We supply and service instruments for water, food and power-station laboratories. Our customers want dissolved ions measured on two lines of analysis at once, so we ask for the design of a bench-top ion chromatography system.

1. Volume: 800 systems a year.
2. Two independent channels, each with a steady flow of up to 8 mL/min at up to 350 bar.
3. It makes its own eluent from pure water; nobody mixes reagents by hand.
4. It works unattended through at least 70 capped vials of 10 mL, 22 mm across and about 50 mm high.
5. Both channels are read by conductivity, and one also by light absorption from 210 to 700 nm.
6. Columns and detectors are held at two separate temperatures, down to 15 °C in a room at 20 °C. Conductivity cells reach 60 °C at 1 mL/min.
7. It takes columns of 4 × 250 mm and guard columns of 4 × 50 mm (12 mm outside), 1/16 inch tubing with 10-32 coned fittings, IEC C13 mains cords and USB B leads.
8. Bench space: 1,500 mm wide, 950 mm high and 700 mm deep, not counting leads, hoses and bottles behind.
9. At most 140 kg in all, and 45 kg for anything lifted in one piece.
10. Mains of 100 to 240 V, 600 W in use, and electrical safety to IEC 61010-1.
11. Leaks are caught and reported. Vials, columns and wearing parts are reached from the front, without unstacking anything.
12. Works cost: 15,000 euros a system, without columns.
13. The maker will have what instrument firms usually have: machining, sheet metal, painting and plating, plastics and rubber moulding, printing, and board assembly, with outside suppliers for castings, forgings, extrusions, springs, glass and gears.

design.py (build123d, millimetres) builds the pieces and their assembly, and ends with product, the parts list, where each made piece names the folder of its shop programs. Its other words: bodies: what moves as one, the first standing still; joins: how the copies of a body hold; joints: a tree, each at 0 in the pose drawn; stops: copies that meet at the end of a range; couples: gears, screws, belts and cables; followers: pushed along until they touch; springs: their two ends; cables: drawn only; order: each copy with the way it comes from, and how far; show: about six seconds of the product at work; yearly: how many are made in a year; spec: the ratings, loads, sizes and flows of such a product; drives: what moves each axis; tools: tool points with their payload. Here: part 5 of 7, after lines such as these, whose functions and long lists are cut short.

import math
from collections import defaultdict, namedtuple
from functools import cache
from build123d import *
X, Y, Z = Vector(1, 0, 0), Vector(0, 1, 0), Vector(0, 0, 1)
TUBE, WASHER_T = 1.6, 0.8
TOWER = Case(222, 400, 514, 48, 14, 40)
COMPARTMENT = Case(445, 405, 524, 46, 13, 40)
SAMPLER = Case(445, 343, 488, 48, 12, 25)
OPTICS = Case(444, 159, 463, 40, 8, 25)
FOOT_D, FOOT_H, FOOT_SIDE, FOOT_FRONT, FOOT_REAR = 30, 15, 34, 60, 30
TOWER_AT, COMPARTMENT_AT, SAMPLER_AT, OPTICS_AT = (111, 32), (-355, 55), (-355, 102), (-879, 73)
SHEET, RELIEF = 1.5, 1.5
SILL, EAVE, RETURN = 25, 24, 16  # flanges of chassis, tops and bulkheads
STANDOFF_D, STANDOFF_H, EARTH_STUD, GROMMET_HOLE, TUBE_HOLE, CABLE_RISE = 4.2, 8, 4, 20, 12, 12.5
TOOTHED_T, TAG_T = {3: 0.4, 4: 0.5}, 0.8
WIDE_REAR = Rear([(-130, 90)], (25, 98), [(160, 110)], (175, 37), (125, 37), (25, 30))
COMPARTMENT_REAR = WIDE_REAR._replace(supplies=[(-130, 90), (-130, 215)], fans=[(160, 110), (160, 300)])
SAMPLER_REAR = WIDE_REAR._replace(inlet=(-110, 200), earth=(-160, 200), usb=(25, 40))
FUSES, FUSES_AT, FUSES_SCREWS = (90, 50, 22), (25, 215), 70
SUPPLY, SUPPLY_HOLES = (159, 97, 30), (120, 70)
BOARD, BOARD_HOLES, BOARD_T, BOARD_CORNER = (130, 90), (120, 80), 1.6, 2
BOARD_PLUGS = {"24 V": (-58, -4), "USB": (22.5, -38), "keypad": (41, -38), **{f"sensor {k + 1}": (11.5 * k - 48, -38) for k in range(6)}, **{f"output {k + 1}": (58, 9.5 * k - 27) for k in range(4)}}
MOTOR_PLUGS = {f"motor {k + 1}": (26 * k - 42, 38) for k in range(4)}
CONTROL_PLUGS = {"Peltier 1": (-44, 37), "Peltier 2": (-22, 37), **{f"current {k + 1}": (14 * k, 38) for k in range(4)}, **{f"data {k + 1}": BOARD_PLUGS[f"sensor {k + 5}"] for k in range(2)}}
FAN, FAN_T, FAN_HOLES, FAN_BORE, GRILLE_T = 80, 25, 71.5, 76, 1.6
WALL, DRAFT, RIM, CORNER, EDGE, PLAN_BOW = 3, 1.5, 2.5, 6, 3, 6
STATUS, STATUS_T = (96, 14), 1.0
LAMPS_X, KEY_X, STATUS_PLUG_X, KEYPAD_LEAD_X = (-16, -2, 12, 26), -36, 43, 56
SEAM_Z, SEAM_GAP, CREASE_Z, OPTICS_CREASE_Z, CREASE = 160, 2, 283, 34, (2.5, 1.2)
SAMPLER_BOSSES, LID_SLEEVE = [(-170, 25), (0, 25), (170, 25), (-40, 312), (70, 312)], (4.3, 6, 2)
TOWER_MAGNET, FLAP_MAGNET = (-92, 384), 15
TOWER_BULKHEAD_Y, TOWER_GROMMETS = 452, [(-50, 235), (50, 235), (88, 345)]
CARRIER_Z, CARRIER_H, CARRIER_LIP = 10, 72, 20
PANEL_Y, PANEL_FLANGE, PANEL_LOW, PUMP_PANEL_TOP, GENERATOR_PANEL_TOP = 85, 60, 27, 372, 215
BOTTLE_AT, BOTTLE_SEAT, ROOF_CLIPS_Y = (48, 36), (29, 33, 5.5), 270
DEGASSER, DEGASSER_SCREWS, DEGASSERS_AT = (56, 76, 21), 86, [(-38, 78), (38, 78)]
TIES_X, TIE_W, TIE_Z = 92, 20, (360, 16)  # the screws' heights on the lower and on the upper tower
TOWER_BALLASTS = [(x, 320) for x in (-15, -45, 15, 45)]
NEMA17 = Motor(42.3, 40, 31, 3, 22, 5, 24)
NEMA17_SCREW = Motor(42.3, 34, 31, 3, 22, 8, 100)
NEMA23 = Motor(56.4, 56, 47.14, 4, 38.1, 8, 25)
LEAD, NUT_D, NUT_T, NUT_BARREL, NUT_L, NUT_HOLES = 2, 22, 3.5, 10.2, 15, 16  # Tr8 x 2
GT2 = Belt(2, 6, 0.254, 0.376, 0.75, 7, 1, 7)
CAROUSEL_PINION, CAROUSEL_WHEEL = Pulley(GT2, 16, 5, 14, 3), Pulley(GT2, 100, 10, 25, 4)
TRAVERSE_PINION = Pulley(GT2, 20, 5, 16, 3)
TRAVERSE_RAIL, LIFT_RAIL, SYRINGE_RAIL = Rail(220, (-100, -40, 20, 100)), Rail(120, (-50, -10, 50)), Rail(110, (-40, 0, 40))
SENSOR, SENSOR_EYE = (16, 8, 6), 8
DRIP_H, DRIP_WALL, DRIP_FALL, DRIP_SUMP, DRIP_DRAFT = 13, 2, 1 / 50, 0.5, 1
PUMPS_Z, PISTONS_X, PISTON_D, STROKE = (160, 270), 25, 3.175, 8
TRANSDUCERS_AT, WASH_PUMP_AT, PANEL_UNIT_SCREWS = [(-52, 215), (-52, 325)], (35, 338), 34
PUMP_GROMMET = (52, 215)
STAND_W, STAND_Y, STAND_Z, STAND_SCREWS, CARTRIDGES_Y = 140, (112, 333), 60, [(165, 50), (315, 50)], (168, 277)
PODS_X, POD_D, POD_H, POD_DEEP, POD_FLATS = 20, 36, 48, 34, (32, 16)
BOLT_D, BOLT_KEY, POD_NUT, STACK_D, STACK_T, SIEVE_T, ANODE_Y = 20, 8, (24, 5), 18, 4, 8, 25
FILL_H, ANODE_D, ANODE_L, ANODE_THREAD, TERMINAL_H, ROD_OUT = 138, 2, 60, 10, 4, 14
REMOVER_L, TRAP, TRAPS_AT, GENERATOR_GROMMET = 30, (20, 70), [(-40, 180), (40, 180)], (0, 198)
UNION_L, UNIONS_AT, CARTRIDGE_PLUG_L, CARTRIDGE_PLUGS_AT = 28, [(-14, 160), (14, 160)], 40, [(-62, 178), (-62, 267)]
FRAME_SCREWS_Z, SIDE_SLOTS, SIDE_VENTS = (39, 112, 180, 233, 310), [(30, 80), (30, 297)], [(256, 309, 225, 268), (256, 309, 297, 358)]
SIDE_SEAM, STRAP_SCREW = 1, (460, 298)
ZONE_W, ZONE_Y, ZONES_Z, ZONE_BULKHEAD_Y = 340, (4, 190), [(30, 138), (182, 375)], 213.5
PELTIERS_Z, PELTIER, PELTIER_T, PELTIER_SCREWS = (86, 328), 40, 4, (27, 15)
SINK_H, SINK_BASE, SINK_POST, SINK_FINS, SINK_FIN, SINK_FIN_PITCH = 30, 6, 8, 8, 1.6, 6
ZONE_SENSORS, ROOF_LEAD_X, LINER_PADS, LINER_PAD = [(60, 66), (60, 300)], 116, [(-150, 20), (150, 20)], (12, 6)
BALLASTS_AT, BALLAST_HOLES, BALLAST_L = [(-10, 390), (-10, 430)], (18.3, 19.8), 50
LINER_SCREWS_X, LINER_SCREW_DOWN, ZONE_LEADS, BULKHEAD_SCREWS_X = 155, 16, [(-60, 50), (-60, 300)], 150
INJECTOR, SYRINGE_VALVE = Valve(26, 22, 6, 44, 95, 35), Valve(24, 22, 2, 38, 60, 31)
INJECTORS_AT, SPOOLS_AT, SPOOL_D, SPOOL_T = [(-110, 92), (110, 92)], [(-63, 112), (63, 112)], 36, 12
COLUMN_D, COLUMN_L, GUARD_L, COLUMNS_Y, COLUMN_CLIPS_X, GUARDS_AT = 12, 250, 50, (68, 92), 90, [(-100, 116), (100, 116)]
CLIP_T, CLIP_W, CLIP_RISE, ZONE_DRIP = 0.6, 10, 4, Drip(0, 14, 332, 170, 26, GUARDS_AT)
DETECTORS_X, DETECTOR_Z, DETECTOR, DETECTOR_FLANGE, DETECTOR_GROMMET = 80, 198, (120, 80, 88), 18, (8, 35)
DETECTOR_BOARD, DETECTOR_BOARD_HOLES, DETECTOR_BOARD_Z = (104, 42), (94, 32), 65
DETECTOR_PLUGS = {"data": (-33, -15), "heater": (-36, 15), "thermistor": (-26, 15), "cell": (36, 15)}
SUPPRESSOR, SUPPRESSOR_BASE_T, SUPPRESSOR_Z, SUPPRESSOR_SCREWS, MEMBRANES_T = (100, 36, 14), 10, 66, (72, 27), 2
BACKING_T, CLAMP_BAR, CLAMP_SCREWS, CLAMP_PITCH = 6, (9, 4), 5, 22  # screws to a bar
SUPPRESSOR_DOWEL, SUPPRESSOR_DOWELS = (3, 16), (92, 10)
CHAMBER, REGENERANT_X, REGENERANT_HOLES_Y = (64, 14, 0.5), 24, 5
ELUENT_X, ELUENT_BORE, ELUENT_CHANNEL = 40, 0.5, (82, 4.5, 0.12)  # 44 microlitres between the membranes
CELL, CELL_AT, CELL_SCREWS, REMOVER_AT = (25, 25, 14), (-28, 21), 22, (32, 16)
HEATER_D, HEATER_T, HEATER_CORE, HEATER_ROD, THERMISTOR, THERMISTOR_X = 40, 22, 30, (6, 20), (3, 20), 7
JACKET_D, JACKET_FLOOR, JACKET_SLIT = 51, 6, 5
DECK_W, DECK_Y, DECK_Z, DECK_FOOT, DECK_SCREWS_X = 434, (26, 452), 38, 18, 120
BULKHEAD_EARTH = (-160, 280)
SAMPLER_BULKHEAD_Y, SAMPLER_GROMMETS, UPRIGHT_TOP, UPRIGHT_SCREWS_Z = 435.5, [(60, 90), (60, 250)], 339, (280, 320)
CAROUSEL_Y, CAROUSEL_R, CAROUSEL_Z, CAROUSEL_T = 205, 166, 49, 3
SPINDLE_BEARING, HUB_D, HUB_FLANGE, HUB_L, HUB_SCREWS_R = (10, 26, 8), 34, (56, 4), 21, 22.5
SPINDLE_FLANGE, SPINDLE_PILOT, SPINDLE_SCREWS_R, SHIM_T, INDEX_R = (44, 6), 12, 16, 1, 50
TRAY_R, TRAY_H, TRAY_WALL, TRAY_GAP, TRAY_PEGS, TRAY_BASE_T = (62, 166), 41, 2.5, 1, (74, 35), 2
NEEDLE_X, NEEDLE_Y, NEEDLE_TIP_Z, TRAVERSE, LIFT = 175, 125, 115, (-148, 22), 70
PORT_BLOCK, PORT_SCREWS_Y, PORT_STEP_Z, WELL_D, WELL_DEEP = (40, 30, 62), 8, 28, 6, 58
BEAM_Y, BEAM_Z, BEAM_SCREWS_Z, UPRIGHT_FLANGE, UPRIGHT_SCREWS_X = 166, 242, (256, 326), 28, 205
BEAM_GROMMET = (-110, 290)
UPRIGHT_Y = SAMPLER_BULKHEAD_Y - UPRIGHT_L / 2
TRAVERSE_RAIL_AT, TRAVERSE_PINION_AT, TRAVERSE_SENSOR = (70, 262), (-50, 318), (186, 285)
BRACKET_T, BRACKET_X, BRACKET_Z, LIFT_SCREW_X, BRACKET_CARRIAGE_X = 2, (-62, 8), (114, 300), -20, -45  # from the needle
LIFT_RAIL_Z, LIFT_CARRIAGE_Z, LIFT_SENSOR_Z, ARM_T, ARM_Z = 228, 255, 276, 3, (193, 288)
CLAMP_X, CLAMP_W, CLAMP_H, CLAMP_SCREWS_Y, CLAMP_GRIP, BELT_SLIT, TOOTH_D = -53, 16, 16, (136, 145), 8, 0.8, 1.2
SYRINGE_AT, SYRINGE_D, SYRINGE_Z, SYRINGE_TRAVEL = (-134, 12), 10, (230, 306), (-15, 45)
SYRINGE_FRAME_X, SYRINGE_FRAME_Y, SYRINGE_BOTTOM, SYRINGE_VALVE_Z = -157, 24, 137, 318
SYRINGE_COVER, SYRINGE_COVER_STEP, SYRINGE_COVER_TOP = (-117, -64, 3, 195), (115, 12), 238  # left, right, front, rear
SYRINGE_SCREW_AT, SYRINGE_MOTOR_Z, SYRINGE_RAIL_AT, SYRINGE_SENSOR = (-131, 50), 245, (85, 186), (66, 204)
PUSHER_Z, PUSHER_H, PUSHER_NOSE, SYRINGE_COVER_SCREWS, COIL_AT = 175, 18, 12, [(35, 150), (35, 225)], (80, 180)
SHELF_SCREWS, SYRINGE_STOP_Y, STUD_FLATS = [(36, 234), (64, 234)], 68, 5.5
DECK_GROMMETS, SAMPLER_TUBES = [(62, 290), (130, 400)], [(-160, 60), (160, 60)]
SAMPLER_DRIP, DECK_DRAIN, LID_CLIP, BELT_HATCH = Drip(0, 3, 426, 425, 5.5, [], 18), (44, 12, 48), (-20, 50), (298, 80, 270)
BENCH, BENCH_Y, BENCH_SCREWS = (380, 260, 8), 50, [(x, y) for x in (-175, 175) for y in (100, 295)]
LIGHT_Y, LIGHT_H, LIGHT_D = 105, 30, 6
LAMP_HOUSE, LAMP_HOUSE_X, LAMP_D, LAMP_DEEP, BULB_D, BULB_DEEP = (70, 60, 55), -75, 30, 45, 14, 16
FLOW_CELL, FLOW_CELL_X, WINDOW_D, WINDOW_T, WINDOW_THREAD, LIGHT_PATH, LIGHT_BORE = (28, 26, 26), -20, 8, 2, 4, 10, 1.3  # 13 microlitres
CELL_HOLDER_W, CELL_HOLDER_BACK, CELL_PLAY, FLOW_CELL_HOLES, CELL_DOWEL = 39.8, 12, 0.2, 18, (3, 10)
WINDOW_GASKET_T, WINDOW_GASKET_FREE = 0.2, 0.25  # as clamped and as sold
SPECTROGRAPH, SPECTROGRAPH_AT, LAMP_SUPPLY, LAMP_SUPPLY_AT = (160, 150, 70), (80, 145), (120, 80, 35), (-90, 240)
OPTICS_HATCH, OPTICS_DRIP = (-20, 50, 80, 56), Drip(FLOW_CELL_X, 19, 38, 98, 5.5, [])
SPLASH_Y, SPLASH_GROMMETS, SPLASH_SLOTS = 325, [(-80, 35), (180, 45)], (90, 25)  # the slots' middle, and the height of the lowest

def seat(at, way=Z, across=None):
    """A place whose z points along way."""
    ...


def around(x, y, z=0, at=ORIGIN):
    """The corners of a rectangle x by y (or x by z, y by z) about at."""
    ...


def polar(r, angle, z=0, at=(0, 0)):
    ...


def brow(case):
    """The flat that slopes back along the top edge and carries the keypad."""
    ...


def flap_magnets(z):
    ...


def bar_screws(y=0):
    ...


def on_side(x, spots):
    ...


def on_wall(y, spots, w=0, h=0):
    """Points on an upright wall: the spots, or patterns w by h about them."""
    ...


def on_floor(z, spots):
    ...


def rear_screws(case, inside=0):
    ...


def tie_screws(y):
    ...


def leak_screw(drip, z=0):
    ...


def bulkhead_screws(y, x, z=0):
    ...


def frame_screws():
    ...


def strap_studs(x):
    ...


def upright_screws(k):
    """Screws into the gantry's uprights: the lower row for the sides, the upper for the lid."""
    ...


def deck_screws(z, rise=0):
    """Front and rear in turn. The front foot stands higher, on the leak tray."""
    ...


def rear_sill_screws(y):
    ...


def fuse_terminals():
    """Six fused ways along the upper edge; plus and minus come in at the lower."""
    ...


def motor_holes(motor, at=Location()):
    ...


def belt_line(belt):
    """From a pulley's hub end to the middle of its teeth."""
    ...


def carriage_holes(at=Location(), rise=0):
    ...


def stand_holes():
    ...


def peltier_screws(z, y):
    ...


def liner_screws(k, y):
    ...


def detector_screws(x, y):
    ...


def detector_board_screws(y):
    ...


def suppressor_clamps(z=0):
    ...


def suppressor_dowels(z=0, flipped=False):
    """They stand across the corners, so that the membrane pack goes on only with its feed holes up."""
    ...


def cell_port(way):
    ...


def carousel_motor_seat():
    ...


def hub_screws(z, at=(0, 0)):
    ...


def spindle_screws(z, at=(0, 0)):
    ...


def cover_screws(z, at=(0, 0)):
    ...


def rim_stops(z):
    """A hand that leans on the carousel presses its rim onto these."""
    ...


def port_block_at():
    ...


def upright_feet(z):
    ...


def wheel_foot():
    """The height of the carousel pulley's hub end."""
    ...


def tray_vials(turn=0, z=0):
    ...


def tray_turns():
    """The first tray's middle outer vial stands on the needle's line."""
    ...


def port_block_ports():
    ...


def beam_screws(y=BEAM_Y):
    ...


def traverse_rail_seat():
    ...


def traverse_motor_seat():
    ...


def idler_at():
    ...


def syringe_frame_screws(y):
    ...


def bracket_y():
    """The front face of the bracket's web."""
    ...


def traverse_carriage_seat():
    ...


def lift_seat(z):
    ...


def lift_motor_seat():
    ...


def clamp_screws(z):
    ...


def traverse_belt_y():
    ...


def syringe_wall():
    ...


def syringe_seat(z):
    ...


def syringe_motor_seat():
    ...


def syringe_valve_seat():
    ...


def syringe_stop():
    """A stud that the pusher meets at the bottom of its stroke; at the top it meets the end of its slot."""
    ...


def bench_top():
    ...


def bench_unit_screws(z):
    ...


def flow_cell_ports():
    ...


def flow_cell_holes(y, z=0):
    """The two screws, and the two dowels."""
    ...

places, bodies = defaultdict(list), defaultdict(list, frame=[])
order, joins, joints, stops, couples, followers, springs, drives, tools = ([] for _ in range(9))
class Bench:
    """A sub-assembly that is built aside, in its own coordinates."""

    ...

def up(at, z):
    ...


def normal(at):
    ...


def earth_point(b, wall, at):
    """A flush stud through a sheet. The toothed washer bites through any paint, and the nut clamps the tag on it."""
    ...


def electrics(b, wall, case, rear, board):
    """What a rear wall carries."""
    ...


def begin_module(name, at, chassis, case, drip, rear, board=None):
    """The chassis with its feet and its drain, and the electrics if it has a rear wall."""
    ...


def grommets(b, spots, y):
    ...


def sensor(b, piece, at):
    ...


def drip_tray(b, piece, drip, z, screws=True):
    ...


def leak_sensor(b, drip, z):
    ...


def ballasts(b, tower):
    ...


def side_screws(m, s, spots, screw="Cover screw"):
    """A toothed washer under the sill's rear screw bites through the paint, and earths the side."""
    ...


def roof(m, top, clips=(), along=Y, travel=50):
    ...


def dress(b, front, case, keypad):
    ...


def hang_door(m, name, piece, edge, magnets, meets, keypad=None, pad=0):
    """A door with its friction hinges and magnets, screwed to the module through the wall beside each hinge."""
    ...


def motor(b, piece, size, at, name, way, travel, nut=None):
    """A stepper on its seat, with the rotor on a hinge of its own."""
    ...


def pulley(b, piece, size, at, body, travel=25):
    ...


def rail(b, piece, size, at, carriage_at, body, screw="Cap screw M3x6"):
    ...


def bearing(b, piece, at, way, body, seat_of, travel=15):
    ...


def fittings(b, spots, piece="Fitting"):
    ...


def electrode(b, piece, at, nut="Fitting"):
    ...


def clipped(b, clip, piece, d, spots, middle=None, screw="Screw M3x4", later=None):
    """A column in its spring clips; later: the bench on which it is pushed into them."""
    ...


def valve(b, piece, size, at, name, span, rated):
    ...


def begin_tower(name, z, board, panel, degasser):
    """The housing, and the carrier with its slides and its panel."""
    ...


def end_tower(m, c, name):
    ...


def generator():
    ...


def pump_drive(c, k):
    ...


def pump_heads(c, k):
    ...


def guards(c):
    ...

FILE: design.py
def pump():
    m, c = begin_tower("pump", 2 * FOOT_H + TOWER.h, "Motion board", "Pump panel", "Vacuum degasser")
    face = PANEL_Y - SHEET
    grommets(c, [PUMP_GROMMET], face)
    for k in (1, 2):
        pump_drive(c, k)
        pump_heads(c, k)
    c.put("Pressure transducer", [seat(p, -Y) for p in on_wall(face, TRANSDUCERS_AT)], -Y, 70)
    c.put("Wash pump", seat(*on_wall(face, [WASH_PUMP_AT]), -Y), -Y, 70)
    c.screws("Screw M3x6", on_wall(face - 2.5, [*TRANSDUCERS_AT, WASH_PUMP_AT], PANEL_UNIT_SCREWS), -Y)
    guards(c)
    c.put("Wash bottle", Pos(*BOTTLE_AT, CARRIER_Z + SHEET + BOTTLE_SEAT[2]), join=(c.tray, "rests"), path=[[0, 0, 22], [0, -60, 0]])
    end_tower(m, c, "pump")
    return m


# The column compartment

def suppressor(d, face):
    """It is dowelled, clamped and leak-tested aside."""
    u, wet = d.aside("suppressor", seat((0, face - BACKING_T, SUPPRESSOR_Z), -Y)), SUPPRESSOR_BASE_T + MEMBRANES_T + SUPPRESSOR[2]
    base, top = u.put("Suppressor base"), wet + CLAMP_BAR[1]
    u.put("Suppressor dowel", [Pos(p) for p in suppressor_dowels(SUPPRESSOR_BASE_T + (MEMBRANES_T - SUPPRESSOR_DOWEL[1]) / 2)], Z, 12, (base, "press"))
    u.put("Suppressor membranes", Pos(0, 0, SUPPRESSOR_BASE_T), Z, 12)
    u.put("Suppressor block", Location((0, 0, wet), (180, 0, 0)), Z, 12)
    u.put("Suppressor plate", Pos(0, 0, -BACKING_T), -Z, 5)
    u.put("Clamp bar", [Pos(p) for p in around(0, SUPPRESSOR_SCREWS[1], at=(0, 0, wet))], Z, 5)
    u.screws("Cap screw M3x35", suppressor_clamps(top), Z)
    fittings(u, [Pos(s * across, 0, wet) for across in (ELUENT_X, REGENERANT_X) for s in (-1, 1)])
    d.fit(u, -Y, 10)
    d.screws("Cap screw M3x40", on_wall(face - BACKING_T - top, [(0, SUPPRESSOR_Z)], *SUPPRESSOR_SCREWS), -Y)


def detector(b, x):
    d, face = b.aside(("left" if x < 0 else "right") + " detector", Pos(x, ZONE_Y[1] - SHEET, DETECTOR_Z)), -DETECTOR[1]
    housing = d.sheet("Detector housing")
    d.put("Standoff", [seat(p, Y) for p in detector_board_screws(face)], -Y, 12, (housing, "press"))
    d.put("Tube grommet", seat(*on_wall(face, [DETECTOR_GROMMET]), Y), -Y, 8)
    suppressor(d, face)
    d.put("Heater jacket", seat(*on_wall(face, [CELL_AT]), -Y), -Y, 10, (housing, "glue"))
    d.put("Heater spacer", [seat(p, -Y) for p in on_wall(face, [CELL_AT], 0, CELL_SCREWS)], -Y, 30)
    h = d.aside("heater", seat(*on_wall(face - JACKET_FLOOR, [CELL_AT]), -Y))
    spool = h.put("Cell heater")
    h.put("Cartridge heater", Pos(0, 0, HEATER_T - HEATER_ROD[1]), -Z, 25, (spool, "glue"))  # thermal adhesive
    h.put("Cell thermistor", Pos(THERMISTOR_X, 0, HEATER_T - THERMISTOR[1]), -Z, 25, (spool, "glue"))
    d.fit(h, -Y, HEATER_T + 5)
    c = d.aside("cell", seat(*on_wall(face - JACKET_FLOOR - HEATER_T, [CELL_AT]), -Y) * Rot(0, 0, 45))
    c.put("Conductivity cell")
    for s in (-1, 1):
        fittings(c, [cell_port(s * X)])
        electrode(c, "Electrode", cell_port(s * Y))
    d.fit(c, -Y, 20)
    d.screws("Cap screw M3x45", on_wall(face - JACKET_FLOOR - HEATER_T - CELL[2], [CELL_AT], 0, CELL_SCREWS), -Y)
    clipped(d, "Large clip", "Carbonate remover", TRAP[0], [seat((REMOVER_AT[0], face, REMOVER_AT[1]), -Y)])
    d.put("Detector board", seat((0, face + STANDOFF_H, DETECTOR_BOARD_Z), Y), Y, 80)
    d.screws("Screw M3x4", detector_board_screws(face + STANDOFF_H + BOARD_T), Y)
    b.fit(d, -Y, 200)
    b.screws("Screw M3x5", detector_screws(x, ZONE_Y[1] - 2 * SHEET), -Y)  # from the front, with a driver 200 long


def zone(m, k):
    """A liner with what it holds, and the Peltier stack that is clamped through the bulkhead."""
    b, face, z, floor = m.aside(("lower", "upper")[k] + " zone"), ZONE_Y[1] - SHEET, PELTIERS_Z[k], ZONES_Z[k][0] + SHEET
    liner, last = b.sheet(("Lower liner", "Upper liner")[k]), m.aside("columns")
    b.put("Liner pad", [Pos(p) for p in on_floor(floor - SHEET, LINER_PADS)], -Z, 5, (liner, "glue"))
    drip_tray(b, "Zone tray", ZONE_DRIP, floor, screws=k)  # the lower one is held by the screws of the columns' clips
    grommets(b, [ZONE_LEADS[k]], face)
    sensor(b, "Zone sensor", seat(*on_wall(face, [ZONE_SENSORS[k]]), -Y))
    cold = b.put("Cold block", seat((0, ZONE_Y[1], z), Y), Y, 10, (liner, "glue"))  # thermal adhesive
    b.put("Peltier module", seat((0, ZONE_BULKHEAD_Y + SHEET - PELTIER_T, z), Y), Y, 10, (cold, "glue"))
    if k:
        for x in (-DETECTORS_X, DETECTORS_X):
            detector(b, x)
    else:
        for n, p in enumerate(on_wall(ZONE_Y[1], INJECTORS_AT), 1):
            valve(b, "Injection valve", INJECTOR, seat(p, -Y), f"injector {n}", (0, 60), 0.8)
        b.put("Tube spool", [seat(p, -Y) for p in on_wall(face, SPOOLS_AT)], -Y, 20)
        b.screws("Cap screw M3x16", on_wall(face - SPOOL_T, SPOOLS_AT), -Y)
        for y in COLUMNS_Y:
            clipped(b, "Small clip", "Column", COLUMN_D, [Pos(x, y, floor + DRIP_H) for x in (-COLUMN_CLIPS_X, COLUMN_CLIPS_X)], Pos(0, y, floor + DRIP_H), "Cap screw M3x18", last)
        for spot in GUARDS_AT:
            clipped(b, "Small clip", "Guard column", COLUMN_D, [Pos(*spot, floor + DRIP_H)], screw="Cap screw M3x18")
    leak_sensor(b, ZONE_DRIP, floor)
    m.fit(b, -Y, 300)
    m.screws("Screw M3x6", liner_screws(k, face), -Y)
    sinks = [seat((0, ZONE_BULKHEAD_Y + SHEET, z), Y), seat((0, face, z), -Y)]
    for at in sinks:
        m.put("Heat sink", at, normal(at), 20)
    m.screws("Cap screw M3x40", peltier_screws(z, face - SINK_BASE), -Y)
    for at, grille in zip(sinks, (0, GRILLE_T)):
        m.put("Fan", up(at, SINK_H), normal(at), 15)
        if grille:
            m.put("Fan grille", up(at, SINK_H + FAN_T), normal(at), 10)
        m.screws("Cap screw M4x35", [(at * Pos(p)).position for p in around(FAN_HOLES, FAN_HOLES, at=(0, 0, SINK_H + FAN_T + grille))[::3]], normal(at))
    m.steps += last.steps


def strapped_side(m, s):
    """A side, with the strap on two flush studs."""
    b, inside = m.aside(f"{'left' if s < 0 else 'right'} side", Pos(s * (COMPARTMENT.w - SHEET) / 2, 0, 0)), -s * X
    wall = b.put("Compartment side" if s < 0 else "Compartment ported side")
    b.put("Earth stud", [seat(p, inside) for p in strap_studs(s * SHEET / 2)], s * X, 12, (wall, "press"))
    b.sheet("Seam strap", inside, 15, Location((-s * SHEET, STRAP_SCREW[0], 0), 90 + 90 * s) * Pos(0, -STRAP_SCREW[0], 0))
    for piece, rise in (("Toothed washer M4", 0), ("Earth nut", TOOTHED_T[4])):
        b.put(piece, [seat(p, inside) for p in strap_studs(-s * (1.5 * SHEET + rise))], inside, 15)
    m.fit(b, s * X, 30)
    side_screws(m, s, [])


def compartment():
    m = begin_module("compartment", Pos(*COMPARTMENT_AT, FOOT_H), "Compartment chassis", COMPARTMENT, ZONE_DRIP, COMPARTMENT_REAR, "Control board")
    m.put("Fuse block", seat(*on_wall(COMPARTMENT.d - SHEET, [FUSES_AT]), -Y), -Y, 40)
    m.screws("Screw M3x5", on_wall(COMPARTMENT.d, [FUSES_AT], FUSES_SCREWS), Y)
    ballasts(m, False)
    wall = m.sheet("Zone bulkhead", Z, 40)
    m.screws("Screw M3x5", bulkhead_screws(ZONE_BULKHEAD_Y, BULKHEAD_SCREWS_X), -Z)
    grommets(m, ZONE_LEADS, ZONE_BULKHEAD_Y)
    m.put("Spacer stud", [seat(p, -Y) for k in (0, 1) for p in liner_screws(k, ZONE_BULKHEAD_Y)], -Y, 10)
    m.put("Insulation", way=-Y, travel=230, join=(wall, "glue"))
    for k in (0, 1):
        zone(m, k)
    for s in (-1, 1):
        strapped_side(m, s)
    roof(m, "Compartment top", travel=COMPARTMENT.h - CREASE_Z + 10)
    m.screws("Screw M3x5", bulkhead_screws(ZONE_BULKHEAD_Y, BULKHEAD_SCREWS_X, COMPARTMENT.h), Z)
    for s in (-1, 1):
        m.put("Toothed washer M3", seat((s * COMPARTMENT.w / 2, *STRAP_SCREW), s * X), s * X, 5)
        m.screws("Cover screw", on_side(s * (COMPARTMENT.w / 2 + TOOTHED_T[3]), [STRAP_SCREW]), s * X)
    b = m.aside("front frame")
    frame = b.sheet("Compartment frame")
    b.put("Door bar", way=-Y, travel=10)
    b.screws("Large tapping screw", bar_screws(SHEET), Y)
    m.fit(b, -Y, 30)
    for s in (-1, 1):
        m.screws("Cover screw", on_side(s * COMPARTMENT.w / 2, frame_screws()), s * X)
        m.put("Tube grommet", [seat(p, -s * X) for p in on_side(s * COMPARTMENT.w / 2, SIDE_SLOTS)], s * X, 8)
    hang_door(m, "lower door", "Lower door", "bottom", flap_magnets(SEAM_Z - FLAP_MAGNET), frame, pad=-1)
    hang_door(m, "upper door", "Upper door", "top", flap_magnets(SEAM_Z + FLAP_MAGNET), frame, "Wide keypad", 1)
    return m


# The autosampler

def carousel(d):
    middle, top, low = (0, CAROUSEL_Y), DECK_Z + HUB_FLANGE[1], DECK_Z + HUB_FLANGE[1] - HUB_L
    at = lambda z, turn=0: Location((*middle, z), turn)
    d.joint("carousel", "hinge", (*middle, CAROUSEL_Z), Z)
    h = d.aside("hub")
    housing = h.put("Bearing housing", at(low))
    upper = bearing(h, "Spindle bearing", at(top - SPINDLE_BEARING[2]), Z, "carousel", housing)
    spindle = h.put("Spindle", at(0), Z, 45, (upper, "press"), "carousel")  # against a tube that backs the inner ring through the empty lower seat
    lower = bearing(h, "Spindle bearing", at(low), -Z, "carousel", housing, 40)  # by a sleeve that bears on both rings, with both flanges backed
    joins.append([lower, spindle, "press"])
    d.fit(h, Z, 45)
    d.screws("Screw M3x5", hub_screws(DECK_Z - SHEET, middle), -Z)
    d.put("Shim", at(low - SHIM_T), -Z, 22, body="carousel")
    wheel = pulley(d, "Carousel wheel", CAROUSEL_WHEEL, at(wheel_foot()), "carousel", -22)
    on, line = carousel_motor_seat(), wheel_foot() + belt_line(GT2)
    stepper = motor(d, "Stepper", NEMA17, on, "carousel motor", Z, 30)
    d.screws("Screw M3x6", motor_holes(NEMA17, up(on, SHEET)), -Z)
    pinion = pulley(d, "Carousel pinion", CAROUSEL_PINION, up(on, DECK_Z - line - belt_line(GT2)), "carousel motor")
    belt = d.put("Carousel belt", seat((0, on.position.Y, line), Z, -Y), in_place="wound")
    couples.append({"follows": "carousel motor", "drive": "carousel", "between": [pinion, wheel], "belt": belt})
    drives.append({"joint": "carousel", "by": stepper, "rated": 1.3, "peak": 2.4, "speed": 90})
    sensor(d, "Home sensor", seat((0, CAROUSEL_Y + INDEX_R + SENSOR_EYE, DECK_Z), Z, -Y))
    d.put("Rim stop", [Pos(p) for p in rim_stops(DECK_Z)], Z, 10)
    d.screws("Screw M3x8", rim_stops(DECK_Z - SHEET), -Z)
    plate, floor = d.put("Carousel plate", at(CAROUSEL_Z), Z, 10, body="carousel"), CAROUSEL_Z + CAROUSEL_T
    d.put("Screw M3x8", [Pos(p) for p in spindle_screws(floor, middle)], Z, 12, body="carousel")
    for k, turn in enumerate(tray_turns()):
        t = d.aside(f"tray {k + 1}", at(floor, turn), "carousel")
        base = t.put("Tray base")
        t.put("Tray", Pos(0, 0, TRAY_BASE_T), Z, 10, (base, "weld"))  # ultrasonic
        if k == 0:
            t.put("Vial", [Pos(p) for p in tray_vials(0, TRAY_BASE_T)[3:8]], Z, 55, (base, "rests"))
        d.fit(t, Z, 10)
        joins.append([base, plate, "rests"])
    tools.append({"on": plate, "at": d.point((*middle, floor)), "payload_kg": 1.2})  # 81 full vials
    d.put("Carousel cover", at(DECK_Z), Z, 85)
    d.screws("Screw M3x6", cover_screws(DECK_Z + WALL, middle), Z)


def screw_axis(name, stepper, speed):
    couples.append({"follows": name + " screw", "drive": name, "ratio": 360 / LEAD, "between": stepper[1:], "unit": True})
    drives.append({"joint": name, "by": stepper[:2], "rated": 60, "peak": 120, "speed": speed})


def needle_carriage(g):
    b = g.aside("needle carriage", Pos(NEEDLE_X, 0, 0), "traverse")
    b.joint("lift", "slide", (0, NEEDLE_Y, ARM_Z[0]), Z, (-LIFT, 0))
    b.sheet("Needle bracket")
    on, nut = lift_motor_seat(), Pos(LIFT_SCREW_X, NEEDLE_Y, ARM_Z[1])
    rail(b, "Lift rail", LIFT_RAIL, lift_seat(LIFT_RAIL_Z), lift_seat(LIFT_CARRIAGE_Z), "lift", "Cap screw M3x8")
    sensor(b, "Home sensor", seat((0, bracket_y(), LIFT_SENSOR_Z), -Y, Z))
    screw_axis("lift", motor(b, "Screw motor", NEMA17_SCREW, on, "lift screw", Z, 110, ("Screw motor nut", nut, "lift")), 20)
    b.screws("Screw M3x6", motor_holes(NEMA17, up(on, BRACKET_T)), -Z)
    b.body = "lift"
    arm = b.aside("arm")
    arm.put("Needle arm")
    needle = arm.put("Needle", Pos(0, NEEDLE_Y, ARM_Z[0] + ARM_T), Z, 180)
    arm.put("Needle nut", seat((0, NEEDLE_Y, ARM_Z[0]), -Z), -Z, 85)
    b.fit(arm, X, 50)
    b.screws("Screw M3x6", carriage_holes(lift_seat(LIFT_CARRIAGE_Z), ARM_T), -Y)
    b.screws("Cap screw M3x8", around(0, NUT_HOLES, at=(LIFT_SCREW_X, NEEDLE_Y, ARM_Z[1] - ARM_T)), -Z)
    tools.append({"on": needle, "at": b.point((0, NEEDLE_Y, NEEDLE_TIP_Z)), "payload_kg": 0.01})
    b.body = "traverse"
    g.fit(b, -Y, 30)
    b.steps = g.steps
    b.screws("Screw M3x5", carriage_holes(traverse_carriage_seat(), BRACKET_T), -Y)
    return b


def syringe_unit(g):
    b, pusher = g.aside("syringe unit"), syringe_seat(PUSHER_Z - PUSHER_H / 2)
    b.joint("syringe", "slide", (*SYRINGE_AT, PUSHER_Z), Z, SYRINGE_TRAVEL)
    frame = b.sheet("Syringe frame")
    rail(b, "Syringe rail", SYRINGE_RAIL, syringe_seat(SYRINGE_RAIL_AT[1]), pusher, "syringe")
    valve(b, "Syringe valve", SYRINGE_VALVE, syringe_valve_seat(), "syringe valve", (0, 120), 0.5)
    b.unit(-Z, 12, ("Syringe barrel", Pos(*SYRINGE_AT, SYRINGE_Z[0])), ("Syringe plunger", Pos(*SYRINGE_AT, PUSHER_Z), "syringe"))
    d, on, under = b.aside("drive"), syringe_motor_seat(), PUSHER_Z - PUSHER_H
    d.sheet("Motor shelf")
    screw_axis("syringe", motor(d, "Screw motor", NEMA17_SCREW, on, "syringe screw", Z, 110, ("Screw motor nut", Pos(*SYRINGE_SCREW_AT, PUSHER_Z), "syringe")), 20)
    d.screws("Screw M3x6", motor_holes(NEMA17, up(on, SHEET)), -Z)
    d.body = "syringe"
    pushes = d.put("Pusher", way=-Z, travel=40)
    d.screws("Cap screw M3x25", around(0, NUT_HOLES, at=(*SYRINGE_SCREW_AT, under)), -Z)
    b.fit(d, -Z, 150)
    b.screws("Screw M3x5", on_side(SYRINGE_FRAME_X, SHELF_SCREWS), -X)
    b.body = "syringe"
    b.screws("Cap screw M3x20", carriage_holes(pusher, 17), X)
    b.screws("Cap screw M3x25", [(*SYRINGE_AT, under)], -Z)
    b.body = "frame"
    stud = b.put("Spacer stud", seat((syringe_wall(), *syringe_stop()), X), X, 10)
    stops.extend({"joint": "syringe", "at": at, "between": [pushes, meets]} for at, meets in zip(SYRINGE_TRAVEL, (stud, frame)))
    sensor(b, "Home sensor", seat((syringe_wall(), *SYRINGE_SENSOR), X, Z))
    b.sheet("Syringe cover", X, 60)
    b.screws("Screw M3x5", on_side(SYRINGE_COVER[1], SYRINGE_COVER_SCREWS), X)
    b.put("Tube spool", seat((SYRINGE_COVER[1], *COIL_AT), X), X, 15)
    b.screws("Cap screw M3x16", [(SYRINGE_COVER[1] + SPOOL_T, *COIL_AT)], X)
    g.fit(b, -Y, 60)
    g.screws("Screw M3x5", syringe_frame_screws(BEAM_Y - SHEET), -Y)


def gantry(d):
    g, on = d.aside("gantry"), traverse_motor_seat()
    g.joint("traverse", "slide", (NEEDLE_X, BEAM_Y, TRAVERSE_RAIL_AT[1]), X, TRAVERSE)
    g.joint("idler", "hinge", idler_at(), -Y)
    g.sheet("Beam")
    grommets(g, [BEAM_GROMMET], BEAM_Y)
    rail(g, "Traverse rail", TRAVERSE_RAIL, traverse_rail_seat(), Pos(NEEDLE_X, 0, 0) * traverse_carriage_seat(), "traverse")
    sensor(g, "Home sensor", seat(*on_wall(BEAM_Y, [TRAVERSE_SENSOR]), -Y))
    stepper = motor(g, "Stepper", NEMA17, on, "traverse motor", Y, 30)
    g.screws("Screw M3x6", motor_holes(NEMA17, up(on, SHEET)), -Y)
    pinion = pulley(g, "Traverse pinion", TRAVERSE_PINION, up(on, SHEET + 1), "traverse motor")
    _, idler = g.unit(-Y, 10, ("Idler stud", seat(idler_at(), -Y)), ("Idler wheel", seat(idler_at(), -Y), "idler"))
    belt = g.put("Traverse belt", seat((TRAVERSE_PINION_AT[0], traverse_belt_y(), TRAVERSE_PINION_AT[1]), -Y), in_place="wound")
    b = needle_carriage(g)
    clamp = b.put("Belt clamp", way=-Y, travel=65)
    b.screws("Cap screw M3x20", clamp_screws(BRACKET_Z[1] + CLAMP_H), Z)
    couples.append({"follows": "traverse motor", "drive": "traverse", "ratio": 360 / (TRAVERSE_PINION.teeth * GT2.pitch), "between": [pinion, clamp], "belt": belt})
    couples.append({"follows": "idler", "drive": "traverse motor", "between": [idler, pinion], "belt": belt})
    drives.append({"joint": "traverse", "by": stepper, "rated": 26, "peak": 60, "speed": 100})
    syringe_unit(g)
    d.fit(g, Z, 240)
    d.screws("Screw M3x5", beam_screws(), -Y)


def sampler():
    m = begin_module("sampler", Pos(*SAMPLER_AT, 2 * FOOT_H + COMPARTMENT.h), "Sampler chassis", SAMPLER, SAMPLER_DRIP, SAMPLER_REAR)
    m.put("Tube grommet", [Pos(p) for p in on_floor(0, SAMPLER_TUBES)], -Z, 8)
    drip_tray(m, "Sampler tray", SAMPLER_DRIP, SHEET)
    f = m.aside("front")
    dress(f, f.put("Sampler front"), SAMPLER, "Wide keypad")
    for piece, y in (("Lid sleeve", 0), ("Washer", LID_SLEEVE[2])):
        f.put(piece, [seat(p, Y) for p in on_wall(y, SAMPLER_BOSSES[3:])], Y, 5)
    f.screws("Large tapping screw", on_wall(LID_SLEEVE[2] + WASHER_T, SAMPLER_BOSSES[3:]), Y)
    m.fit(f, -Y, 20)
    m.screws("Large tapping screw", on_wall(SHEET, SAMPLER_BOSSES[:3]), Y)
    leak_sensor(m, SAMPLER_DRIP, SHEET)
    d = m.aside("deck")
    d.sheet("Deck")
    d.put("Tube grommet", [seat(p, -Z) for p in on_floor(DECK_Z, SAMPLER_TUBES)], Z, 8)
    d.put("Grommet", [seat(p, -Z) for p in on_floor(DECK_Z, DECK_GROMMETS)], Z, 8)
    carousel(d)
    block_at = Pos(port_block_at())
    d.put("Port block", block_at, Z, 10)
    d.screws("Screw M3x8", around(0, 2 * PORT_SCREWS_Y, at=Vector(port_block_at()) - Z * SHEET), -Z)
    fittings(d, [block_at * seat(p, -Y) for p in port_block_ports()])
    d.put("Needle port", block_at * Pos(TRAVERSE[1] / 2, 0, PORT_BLOCK[2]), Z, 14)
    w = d.aside("bulkhead")
    earth_point(w, w.put("Sampler bulkhead"), seat(*on_wall(SAMPLER_BULKHEAD_Y, [BULKHEAD_EARTH]), Y))
    d.fit(w, Y, 25)
    d.screws("Screw M3x5", bulkhead_screws(SAMPLER_BULKHEAD_Y, BULKHEAD_SCREWS_X, DECK_Z + SHEET), Z)
    grommets(d, SAMPLER_GROMMETS, SAMPLER_BULKHEAD_Y)
    for s, turn in ((1, 0), (-1, 180)):
        d.sheet("Upright", s * X, 35, Location((0, UPRIGHT_Y, 0), turn) * Pos(0, -UPRIGHT_Y, 0))
    d.screws("Screw M3x5", beam_screws(SAMPLER_BULKHEAD_Y + SHEET), Y)
    d.screws("Screw M3x5", upright_feet(DECK_Z + SHEET), Z)
    gantry(d)
    m.fit(d, Z, 350)
    m.screws("Cap screw M3x25", deck_screws(0)[::2], -Z)
    m.screws("Screw M3x5", deck_screws(0)[1::2], -Z)
    roof(m, "Sampler lid", [LID_CLIP], X)
    for s, piece in ((-1, "Sampler left side"), (1, "Sampler right side")):
        m.put(piece, Pos(s * (SAMPLER.w - SHEET) / 2, 0, 0), s * X, 20)
        side_screws(m, s, upright_screws(0) + upright_screws(1))
    r = m.aside("rear panel")
    electrics(r, r.sheet("Sampler rear panel"), SAMPLER, SAMPLER_REAR, "Motion board")
    m.fit(r, Y, 50)
    m.screws("Screw M3x5", rear_sill_screws(SAMPLER.d) + rear_screws(SAMPLER), Y)
    return m


# The optical detector

def optics():
    m = begin_module("optics", Pos(*OPTICS_AT, FOOT_H), "Optics chassis", OPTICS, OPTICS_DRIP, WIDE_REAR, "Control board")
    m.put("Standoff", [Pos(p) for p in on_floor(0, BENCH_SCREWS)], -Z, 12, (m.chassis, "press"))
    drip_tray(m, "Drip tray", OPTICS_DRIP, SHEET)
    leak_sensor(m, OPTICS_DRIP, SHEET)
    b = m.aside("bench", Pos(0, 0, bench_top()))
    b.put("Optical base", Pos(0, 0, -BENCH[2]))
    house_at, cell_at, light = Pos(LAMP_HOUSE_X, LIGHT_Y, 0), Pos(FLOW_CELL_X, LIGHT_Y, 0), Z * LIGHT_H
    h = b.aside("lamp house", house_at)
    h.put("Lens", seat(light + X * LAMP_HOUSE[0] / 2, -X), X, 6, (h.put("Lamp house"), "glue"))
    for piece, d, at in (("Deuterium lamp", LAMP_D, Pos(0, 0, LAMP_HOUSE[2])), ("Tungsten lamp", BULB_D, seat(light - X * LAMP_HOUSE[0] / 2, -X, Z))):
        h.put(piece, at, normal(at), 50)
        h.screws("Screw M3x8", [(at * Pos(p)).position for p in around(0, d + 10, at=(0, 0, 2.5))], normal(at))
    b.fit(h, Z, 10)
    h = b.aside("cell holder", cell_at)
    holder = h.put("Cell holder")
    h.put("Cell dowel", [seat(p, Y) for p in flow_cell_holes((FLOW_CELL[1] - CELL_DOWEL[1]) / 2, LIGHT_H)[1]], -Y, 30, (holder, "press"))
    b.fit(h, Z, 60)
    b.put("Spectrograph", Pos(*SPECTROGRAPH_AT, 0), Z, 80)
    b.put("Lamp supply", Pos(*LAMP_SUPPLY_AT, 0), Z, 40)
    b.screws("Cap screw M4x16", bench_unit_screws(-BENCH[2]), -Z)
    m.fit(b, Z, 160)
    m.screws("Screw M3x12", on_floor(bench_top(), BENCH_SCREWS), Z)
    m.sheet("Splash wall", Z, 170)
    m.screws("Screw M3x5", bulkhead_screws(SPLASH_Y, BULKHEAD_SCREWS_X), -Z)
    grommets(m, SPLASH_GROMMETS, SPLASH_Y)
    wall = m.sheet("Optics bulkhead", -Y, 25)
    m.screws("Screw M3x5", bulkhead_screws(0, BULKHEAD_SCREWS_X), -Z)
    grommets(m, [(BULKHEAD_SCREWS_X, SILL)], 0)
    m.put("Optics cover", way=Z, travel=170)
    for s in (-1, 1):
        side_screws(m, s, [], "Screw M3x5")
    f = m.aside("flow cell", up(cell_at, bench_top() + LIGHT_H))  # it goes in and out through the hatch
    f.put("Flow cell")
    for s in (-1, 1):
        f.put("Window gasket", seat(X * s * (LIGHT_PATH - WINDOW_GASKET_T - WINDOW_GASKET_FREE) / 2, s * X), s * X, 14)
        f.put("Cell window", seat(X * s * LIGHT_PATH / 2, s * X), s * X, 14)
        f.put("Window screw", seat(X * s * FLOW_CELL[0] / 2, s * X), s * X, 12)
    fittings(f, [seat(p, -way) for p, way in flow_cell_ports()])
    m.fit(f, -Y, 130)
    f.steps = m.steps
    f.screws("Cap screw M3x35", flow_cell_holes(-FLOW_CELL[1] / 2)[0], -Y)
    hang_door(m, "optics door", "Optics door", "bottom", flap_magnets(OPTICS.h - 2 * FLAP_MAGNET), wall, "Wide keypad")
    return m


site = Bench("site")
DC, AS, EG, DP, VW = compartment(), sampler(), generator(), pump(), optics()
site.fit(DC, None, 0)
for module, under in ((AS, DC), (EG, None), (DP, EG), (VW, None)):
    site.fit(module, Z, 100)
    joins += [[foot, under.top, "rests"] for foot in module.feet if under]
site.put("Stack tie", [EG.at * Pos(x, 0, 0) for x in (-TIES_X, TIES_X)], Y, 20)
site.screws("Screw M3x5", [m.point(p) for m, spots in ((EG, slice(2)), (DP, slice(2, 4))) for p in tie_screws(TOWER.d + SHEET)[spots]], Y)
order += site.steps

# ---------------------------------------------------------------- cables and tubing
# Each module: mains 90-265 V > inlet with switch and fuse > supply 24 V 6.5 A > board (fuse 6.3 A; 5 V 1 A from its converter). USB and keypad go to the board.
# Output 1 of each board drives the rear fans (0.1 A each), sensor 1 is the leak sensor. The rear switch cuts the mains, and the keypad's key has the controller stop the drives; there is no stop button.
# Sampler, motion board: drivers 1 to 4 (2.2 A peak) > carousel, traverse, lift, syringe; sensors 2 to 5 < their home sensors; output 2 > syringe valve, sensor 6 < its position.
#   An earth lead bonds the bulkhead before the mains bay to the rear panel's stud.
# Pump, motion board: drivers 1, 2 > pump motors; sensors 2, 3 < cam indexes; sensors 4, 5 < transducers; outputs 2, 3 > degassers; output 4 > wash pump.
# Generator, control board: current sources 1, 2 > ballast resistors > plugs > cartridges' anodes and cathodes, 3, 4 > ballast resistors > trap columns (0.25 A each; 1.6 W at most in a transistor).
#   The controller reads each source's shunt back and trims it; a source is shut while its setting is zero or open.
# Compartment, control board: bridges 1, 2 (3.6 A peak) > Peltier modules > the zones' cut-outs; sensors 2, 3 < zones, 4 < upper leak sensor; outputs 2, 3 > injectors' commands; current sources 1, 2 > ballast
#   resistors > suppressors; data 1, 2 (24 V, fused 1.1 A) <> detector boards > electrodes, cell heaters (8 W) and thermistors. Its second supply, whose minus is tied to the first's,
#   feeds the injectors' gear motors and the four zone fans through the fuse block, 1 A each.
# Optical detector, control board: output 2 > lamp supply's switch input, fed by the 24 V supply > both lamps; data 1 <> spectrograph, with its own converter and shutter.
# A lead to a motor, fan, valve, sensor, lamp or trap holds all its cores in one sheath. The bottles for water, wash liquid and waste stand behind the modules, and the drain hoses end there.

cables = []
LEAD_D, MOTOR_LEAD_D, WIRE_D, FLAT_D, FINE_D, CORD_D = 2.5, 3.2, 2.2, 1.5, 1, 7
End = namedtuple("End", "body at heading")


def end(piece, k, at, way=Z):
    """Where a cable leaves the k-th copy of a piece."""
    place = places[piece][k] * seat(at, way)
    return End(next(body for body, names in bodies.items() if f"{piece}-{k + 1}" in names), place.position, normal(place))


def nearest(piece, point):
    return min(range(len(places[piece])), key=lambda k: (places[piece][k].position - Vector(point)).length)


def port(piece, k, at, nut="Fitting"):
    """The nut nearest to a point of that copy."""
    return end(nut, nearest(nut, end(piece, k, at).at), (0, 0, 8))


def via(m, *points, body="frame"):
    return [End(body, Vector(m.point(p)), None) for p in points]


def cable(d, finish, first, way, last):
    out = lambda e: e._replace(at=e.at + e.heading * 3 * d, heading=None)
    stops = [first, out(first), *way, out(last), last]
    headings = [first.heading, *[(b.at - a.at).normalized() for a, b in zip(stops, stops[2:])], -last.heading]
    cables.append({"d": d, "finish": finish, "through": [[e.body, [round(v, 2) for v in e.at], [round(v, 3) for v in heading]] for e, heading in zip(stops, headings)]})


def plug(m, name):
    (x, z), (u, v) = m.rear.board, {**BOARD_PLUGS, **MOTOR_PLUGS, **CONTROL_PLUGS}[name]
    return End("frame", Vector(m.point((x + u, m.case.d - STANDOFF_H - BOARD_T - 3, z + v))), -Y)


def terminal(m, pole, k=0):
    """A supply's terminals: live, neutral and earth are -3 to -1, minus is 0 and 1, plus 2 and 3."""
    return end("Power supply", nearest("Power supply", m.point(*on_wall(m.case.d, [m.rear.supplies[k]]))), (SUPPLY[0] / 2 - 9, 9.5 * pole, 18))


def loom(m, way, *leads):
    """Leads from the board's plugs that run side by side, each then on its own way to its end."""
    for k, (name, tail, last) in enumerate(leads):
        x, z, _ = polar(4 * (len(leads) > 1), 360 * k / len(leads))
        d = MOTOR_LEAD_D if name.startswith(("motor", "Peltier")) else FLAT_D if name == "keypad" else LEAD_D
        cable(d, "grey plastic" if name == "keypad" else "black rubber", plug(m, name), [e._replace(at=e.at + Vector(x, 0, z)) for e in way] + tail, last)


def sensor_end(piece, point, way=-X):
    return end(piece, nearest(piece, point), (SENSOR[0] - 4, 0, 4) if way == X else (SENSOR_EYE, SENSOR[1] / 2 * way.Y, 4), way)


def leak_end(m, z=0):
    return sensor_end("Leak sensor", m.point(leak_screw(m.drip, z)), Y)


def ballast_end(k, s):
    return end("Ballast resistor", k, (s * BALLAST_L / 2, 0, 7), s * X)


def motor_end(piece, size, k):
    return end(piece, k, (0, -size.side / 2 - 5, 4.5 - size.length), -Y)


def fan_end(point, way=-Y):
    return end("Fan", nearest("Fan", point), way * FAN / 2 + Z * FAN_T / 2, way)


def keypad_lead(m, body):
    """Through the front's wall to the status board."""
    on = brow(m.case)
    hole = on.origin + X * KEYPAD_LEAD_X
    return via(m, hole + Y * 12, hole + Y * 3, body=body), end("Status board", nearest("Status board", m.point(on.origin)), (STATUS_PLUG_X + 3, 0, STATUS_T + 1.5), X)


def rear_wiring(m):
    y, (x, z) = m.case.d - 40, m.rear.inlet
    over = lambda a, b: [End("frame", a.at + (b.at - a.at) * share - Y * (28 if m.case == TOWER else 12), None) for share in (0.15, 0.85)]
    inlet, tag, usb = (nearest(piece, m.point(*on_wall(m.case.d, [spot]))) for piece, spot in (("Mains inlet", m.rear.inlet), ("Earth tag", m.rear.earth), ("USB socket", m.rear.usb)))
    earth = end("Earth tag", tag, (0, 15, 2), Y)
    cable(WIRE_D, "green plastic", end("Mains inlet", inlet, (0, -12, -32), Y), via(m, (m.rear.earth[0] + 32, y + 6, z + 26)), earth)
    for k, (sx, sz) in enumerate(m.rear.supplies):
        between = lambda rise: via(m, ((x + sx + SUPPLY[0] / 2) / 2, y, (z + sz - 20) / 2 + rise))
        for pole, side, finish in ((-3, -7, "brown plastic"), (-2, 7, "blue plastic")):
            cable(WIRE_D, finish, end("Mains inlet", inlet, (side, -16, -32), Y), via(m, (x - side - 4, y + 4, z + 12 + side / 2)) + between(side / 2), terminal(m, pole, k))
        cable(WIRE_D, "green plastic", earth, via(m, (m.rear.earth[0] - 4, y + 4, z + 26)) + between(22), terminal(m, -1, k))
    for pole, rise, finish in ((0, -2.5, "black plastic"), (3, 2.5, "red plastic")):
        last = plug(m, "24 V")
        last = last._replace(at=last.at + Z * rise)
        cable(WIRE_D, finish, terminal(m, pole), over(terminal(m, pole), last), last)
    first, last = end("USB socket", usb, (0, 0, -20), -Z), plug(m, "USB")
    cable(MOTOR_LEAD_D, "black rubber", first, over(first, last), last)
    for fx, fz in m.rear.fans:
        loom(m, [], ("output 1", via(m, (fx * 0.6 + 35, y + 8, fz - 62)), fan_end(m.point((fx, m.case.d, fz)))))


def tower_looms(m, name):
    """The ways through the bulkhead, along the roof, and down to the rear of the carrier in a service loop."""
    high = TOWER.h - SHEET - CABLE_RISE

    def way(x, z):
        return via(m, *[(x, TOWER_BULKHEAD_Y + y, z) for y in (14, 1, -12)], (x, 420, 320), (x, 390, 372), (x, 350, high), (x, ROOF_CLIPS_Y + 20, high), (x, 235, high), (x, 215, 368), (x, 240, 348)) + via(m, (1.25 * x, 345, 340), body=name + " slide")

    (x, z), (tail, last) = TOWER_GROMMETS[2], keypad_lead(m, name + " door")
    loom(m, via(m, (x, TOWER_BULKHEAD_Y + 12, z), (x, TOWER_BULKHEAD_Y - 12, z), (x, 390, high - 8), (x, 340, high), (x, 200, high), (x, 80, 372), (98, 8, z)), ("keypad", via(m, (88, -16, 365), body=name + " door") + tail, last))
    return [way(*spot) for spot in TOWER_GROMMETS[:2]]


def pump_wiring():
    on, (left, right), (gx, gz) = lambda *points: via(DP, *points, body="pump slide"), tower_looms(DP, "pump"), PUMP_GROMMET
    front = on((62, 352, 290), (56, 335, gz), (gx, PANEL_Y + 15, gz), (gx, PANEL_Y - 10, gz), (66, 66, 185), (62, 70, 140))
    loom(DP, left, *[lead for k, z in enumerate(PUMPS_Z) for lead in (
        (f"motor {k + 1}", on((-45, 362, z + 25)), motor_end("Pump motor", NEMA23, k)),
        (f"sensor {k + 2}", on((-40, 352, z + 37), (-30, 320, z + 37), (30, 230, z + 37)), sensor_end("Home sensor", DP.point((45, 200, z)), -Y)),
        (f"sensor {k + 4}", on((-64, 330, 300), (-64, 170, TRANSDUCERS_AT[k][1])), end("Pressure transducer", k, (0, 0, -20), -Z)))])
    loom(DP, right,
         ("sensor 1", front + on((46, 66, 123), (12, 64, 121), (4, 54, 90), (16, 42, 50)), leak_end(DP)),
         ("output 2", front + on((46, 66, 123), (6, 66, 123), (-10, 70, 127)), end("Vacuum degasser", 0, (18, DEGASSER[1] / 2, 10), Y)),
         ("output 3", front, end("Vacuum degasser", 1, (18, DEGASSER[1] / 2, 10), Y)),
         ("output 4", on((55, 330, 324), (40, 200, 335)), end("Wash pump", 0, (0, 0, -45), -Z)))


def generator_wiring():
    on, ways, (gx, gz) = lambda *points: via(EG, *points, body="generator slide"), tower_looms(EG, "generator"), GENERATOR_GROMMET
    x, y, z = stand_holes()[0]
    front = on((64, 320, 270), (62, 150, 222), (22, 104, gz), (gx, PANEL_Y + 9, gz), (gx, PANEL_Y - 12, gz))
    cathode = lambda n: end("Cathode pin", n, (0, 0, ROD_OUT))
    ends = []
    for k, at in enumerate(CARTRIDGES_Y):
        s, (px, py) = 2 * k - 1, CARTRIDGE_PLUGS_AT[k]
        mate = lambda side: end("Cartridge plug", k, (0, 0, side * CARTRIDGE_PLUG_L / 2), side * Z)
        ends.append((ways[0], on((-66, 320, 250), (-64, py + s * 44, 130), (px, py + s * 42, 84)), mate(s)))
        down = on((x - 2, y + 3 * s, z + 3), (x, y + 3 * s, z - 10), (-30, (y + at) / 2, 30))
        cable(FLAT_D, "red plastic", mate(-s), down + on((-4, at + 8, 36), (0, at + 20, 60), (0, at + ANODE_Y, 90)), end("Anode", k, (0, 0, TERMINAL_H)))
        cable(FLAT_D, "black plastic", mate(-s), down + on((-PODS_X / 2, at - 3 * s, 30)), cathode(2 * k))
        cable(FLAT_D, "black plastic", cathode(2 * k), on((0, at - 3, 54)), cathode(2 * k + 1))
    ends += [(ways[1], front, end("Trap column", k, (0, s * TRAP[0] / 2, 0), s * Y)) for k, s in enumerate((-1, 1))]
    for k, ((way, tail, last), (bx, bz)) in enumerate(zip(ends, TOWER_BALLASTS)):
        n, beside, back = len(BALLASTS_AT) + k, math.copysign(66, bx), TOWER_BULKHEAD_Y + 24
        loom(EG, way, (f"current {k + 1}", tail, last))
        cable(FLAT_D, "red plastic", plug(EG, f"current {k + 1}"), via(EG, (bx, back - 6, bz - 44)), ballast_end(n, -1))
        cable(FLAT_D, "red plastic", ballast_end(n, 1), via(EG, ((bx + beside) / 2, back, bz + 38), (beside, back, bz + 10), (beside, back, 262)) + way + tail, last)
    loom(EG, ways[1], ("sensor 1", front + on((0, 62, 170), (2, 56, 90), (16, 42, 50)), leak_end(EG)))


def detector_plug(k, name, pin=0):
    x, y = DETECTOR_PLUGS[name]
    return end("Detector board", k, (x + pin, y, BOARD_T + 3))


def in_detector(k, *points):
    """Points that count from the middle of a detector's lower front edge."""
    return via(DC, *[Vector(p) + Vector((2 * k - 1) * DETECTORS_X, ZONE_Y[1] - SHEET - DETECTOR[1], DETECTOR_Z) for p in points])


def detector_wiring(k):
    (x, z), (cx, cz) = DETECTOR_GROMMET, CELL_AT
    for n, way in enumerate(([(0, -36, 5), (5, -28, 22)], [(cx - 18, -46, 43), (-8, -46, 42), (x - 3, -28, 40)])):
        rise = 3 * n - 1.5
        cable(FLAT_D, "grey plastic", end("Electrode", 2 * k + n, (0, 0, ROD_OUT)), in_detector(k, *way, (x, -12, z + rise), (x, 0, z + rise), (x + 2, 10, z + rise), (26, 24, z + 8)), detector_plug(k, "cell"))
    for piece, name, across in (("Cartridge heater", "heater", 0), ("Cell thermistor", "thermistor", THERMISTOR_X)):
        for s in (-1, 1):
            side = s * FINE_D * 0.7
            cable(FINE_D, "white plastic", end(piece, k, (side, 0, 0), -Z), in_detector(k, (cx + across + side, 3, cz), (cx + across + side - 2, 14, cz + 4), (cx + across + side - 6, 25, cz + 18)), detector_plug(k, name, s))


def compartment_wiring():
    on, wall = lambda *points: via(DC, *points), ZONE_BULKHEAD_Y
    ways = [on((x, wall + 40, z), (x, wall + 6, z), (x, ZONE_Y[1] - 12, z)) for x, z in ZONE_LEADS]
    zone_sensors = [(f"sensor {k + 2}", on((-48, 120, z - 6 * k), (48, 120, z - 6 * k), (84, 165, z)), sensor_end("Zone sensor", DC.point((x, ZONE_Y[1], z)), X)) for k, (x, z) in enumerate(ZONE_SENSORS)]
    membranes = lambda k, x: end("Suppressor membranes", k, (x, SUPPRESSOR[1] / 2, 1), Y)
    fused = lambda n: end("Fuse block", 0, Vector(fuse_terminals()[n]) - Z * 2)
    loom(DC, ways[0], zone_sensors[0], ("sensor 1", on((-50, 122, 66), (-10, 90, 70), (22, 58, 66)), leak_end(DC)))
    loom(DC, ways[1], zone_sensors[1], ("sensor 4", on((-52, 122, 298), (-14, 112, 294), (4, 80, 260), (20, 50, 216)), leak_end(DC, ZONES_Z[1][0])), *[lead for k, x in enumerate((-DETECTORS_X, DETECTORS_X)) for lead in (
        (f"current {k + 1}", on((-56, 118, 298), (x + 3, 94, 297)), membranes(k, 3)),
        (f"data {k + 1}", on(*[(-52, 122, 298), (38, 122, 296)] * k, (x - 33, 138, 292)), detector_plug(k, "data")))])
    for k, (x, y) in enumerate(BALLASTS_AT):
        loom(DC, [], (f"current {k + 1}", on((x + 55, y + 20, 50)), ballast_end(k, 1)))
        cable(FLAT_D, "red plastic", ballast_end(k, -1), on((x - 50, y - 20, 60), (-62, 320, 270)) + ways[1] + on((-58, 116, 298), ((2 * k - 1) * DETECTORS_X - 3, 94, 296)), membranes(k, -3))
        detector_wiring(k)
    for pole, n, finish in ((2, 6, "red plastic"), (0, 7, "black plastic")):
        cable(WIRE_D, finish, terminal(DC, pole, 1), on((-25, COMPARTMENT.d - 42, FUSES_AT[1] + 5 * pole - 12)), fused(n))
    cable(WIRE_D, "black plastic", terminal(DC, 1), on((COMPARTMENT_REAR.supplies[0][0] + 70, COMPARTMENT.d - 45, 150)), terminal(DC, 1, 1))
    for k, (z, (x, high)) in enumerate(zip(PELTIERS_Z, INJECTORS_AT)):
        lead = lambda rise: (on((56, wall + 70, z + rise), (54, wall + 8, z + rise), (FAN / 2 + 6, wall + 1.5, z + rise), (FAN / 2, wall + 0.8, z + rise)), end("Peltier module", k, (PELTIER / 2, -rise, PELTIER_T - 0.8), X))
        cut_out = lambda s: sensor_end("Zone sensor", DC.point((ZONE_SENSORS[k][0], ZONE_Y[1], ZONE_SENSORS[k][1])), s * Y)
        (back, module), across = lead(-1.2), ways[k] + zone_sensors[k][1][:2]
        cable(FLAT_D, "red plastic", plug(DC, f"Peltier {k + 1}"), *lead(1.2))
        cable(FLAT_D, "black plastic", module, back[::-1] + on((0, wall + 85, z), (-55, wall + 70, ZONE_LEADS[k][1])) + across + on((66, 160, ZONE_SENSORS[k][1] + 8)), cut_out(1))
        cable(FLAT_D, "black plastic", plug(DC, f"Peltier {k + 1}"), across + on((66, 160, ZONE_SENSORS[k][1] - 10)), cut_out(-1))
        valve_end = lambda back: end("Injection valve", k, (0, INJECTOR.side / 2, back - INJECTOR.drive), Y)
        loom(DC, [], (f"output {k + 2}", on((x, 330, high + 45)), valve_end(12)))
        for n, (way, last) in enumerate(((on((x, 320, high + 60)), valve_end(22)), (on((-65, 300, z)), fan_end(DC.point((0, 260, z)), -X)), (ways[k], fan_end(DC.point((0, 150, z)), -X)))):
            cable(LEAD_D, "black rubber", fused(3 * k + n), way, last)
    tail, last = keypad_lead(DC, "upper door")
    roof = COMPARTMENT.h - 5
    loom(DC, on((ROOF_LEAD_X, 330, 330), (ROOF_LEAD_X, wall + 25, roof), (ROOF_LEAD_X, wall - 20, roof), (ROOF_LEAD_X, 6, roof)), ("keypad", via(DC, (ROOF_LEAD_X - 10, -10, roof - 4), body="upper door") + tail, last))
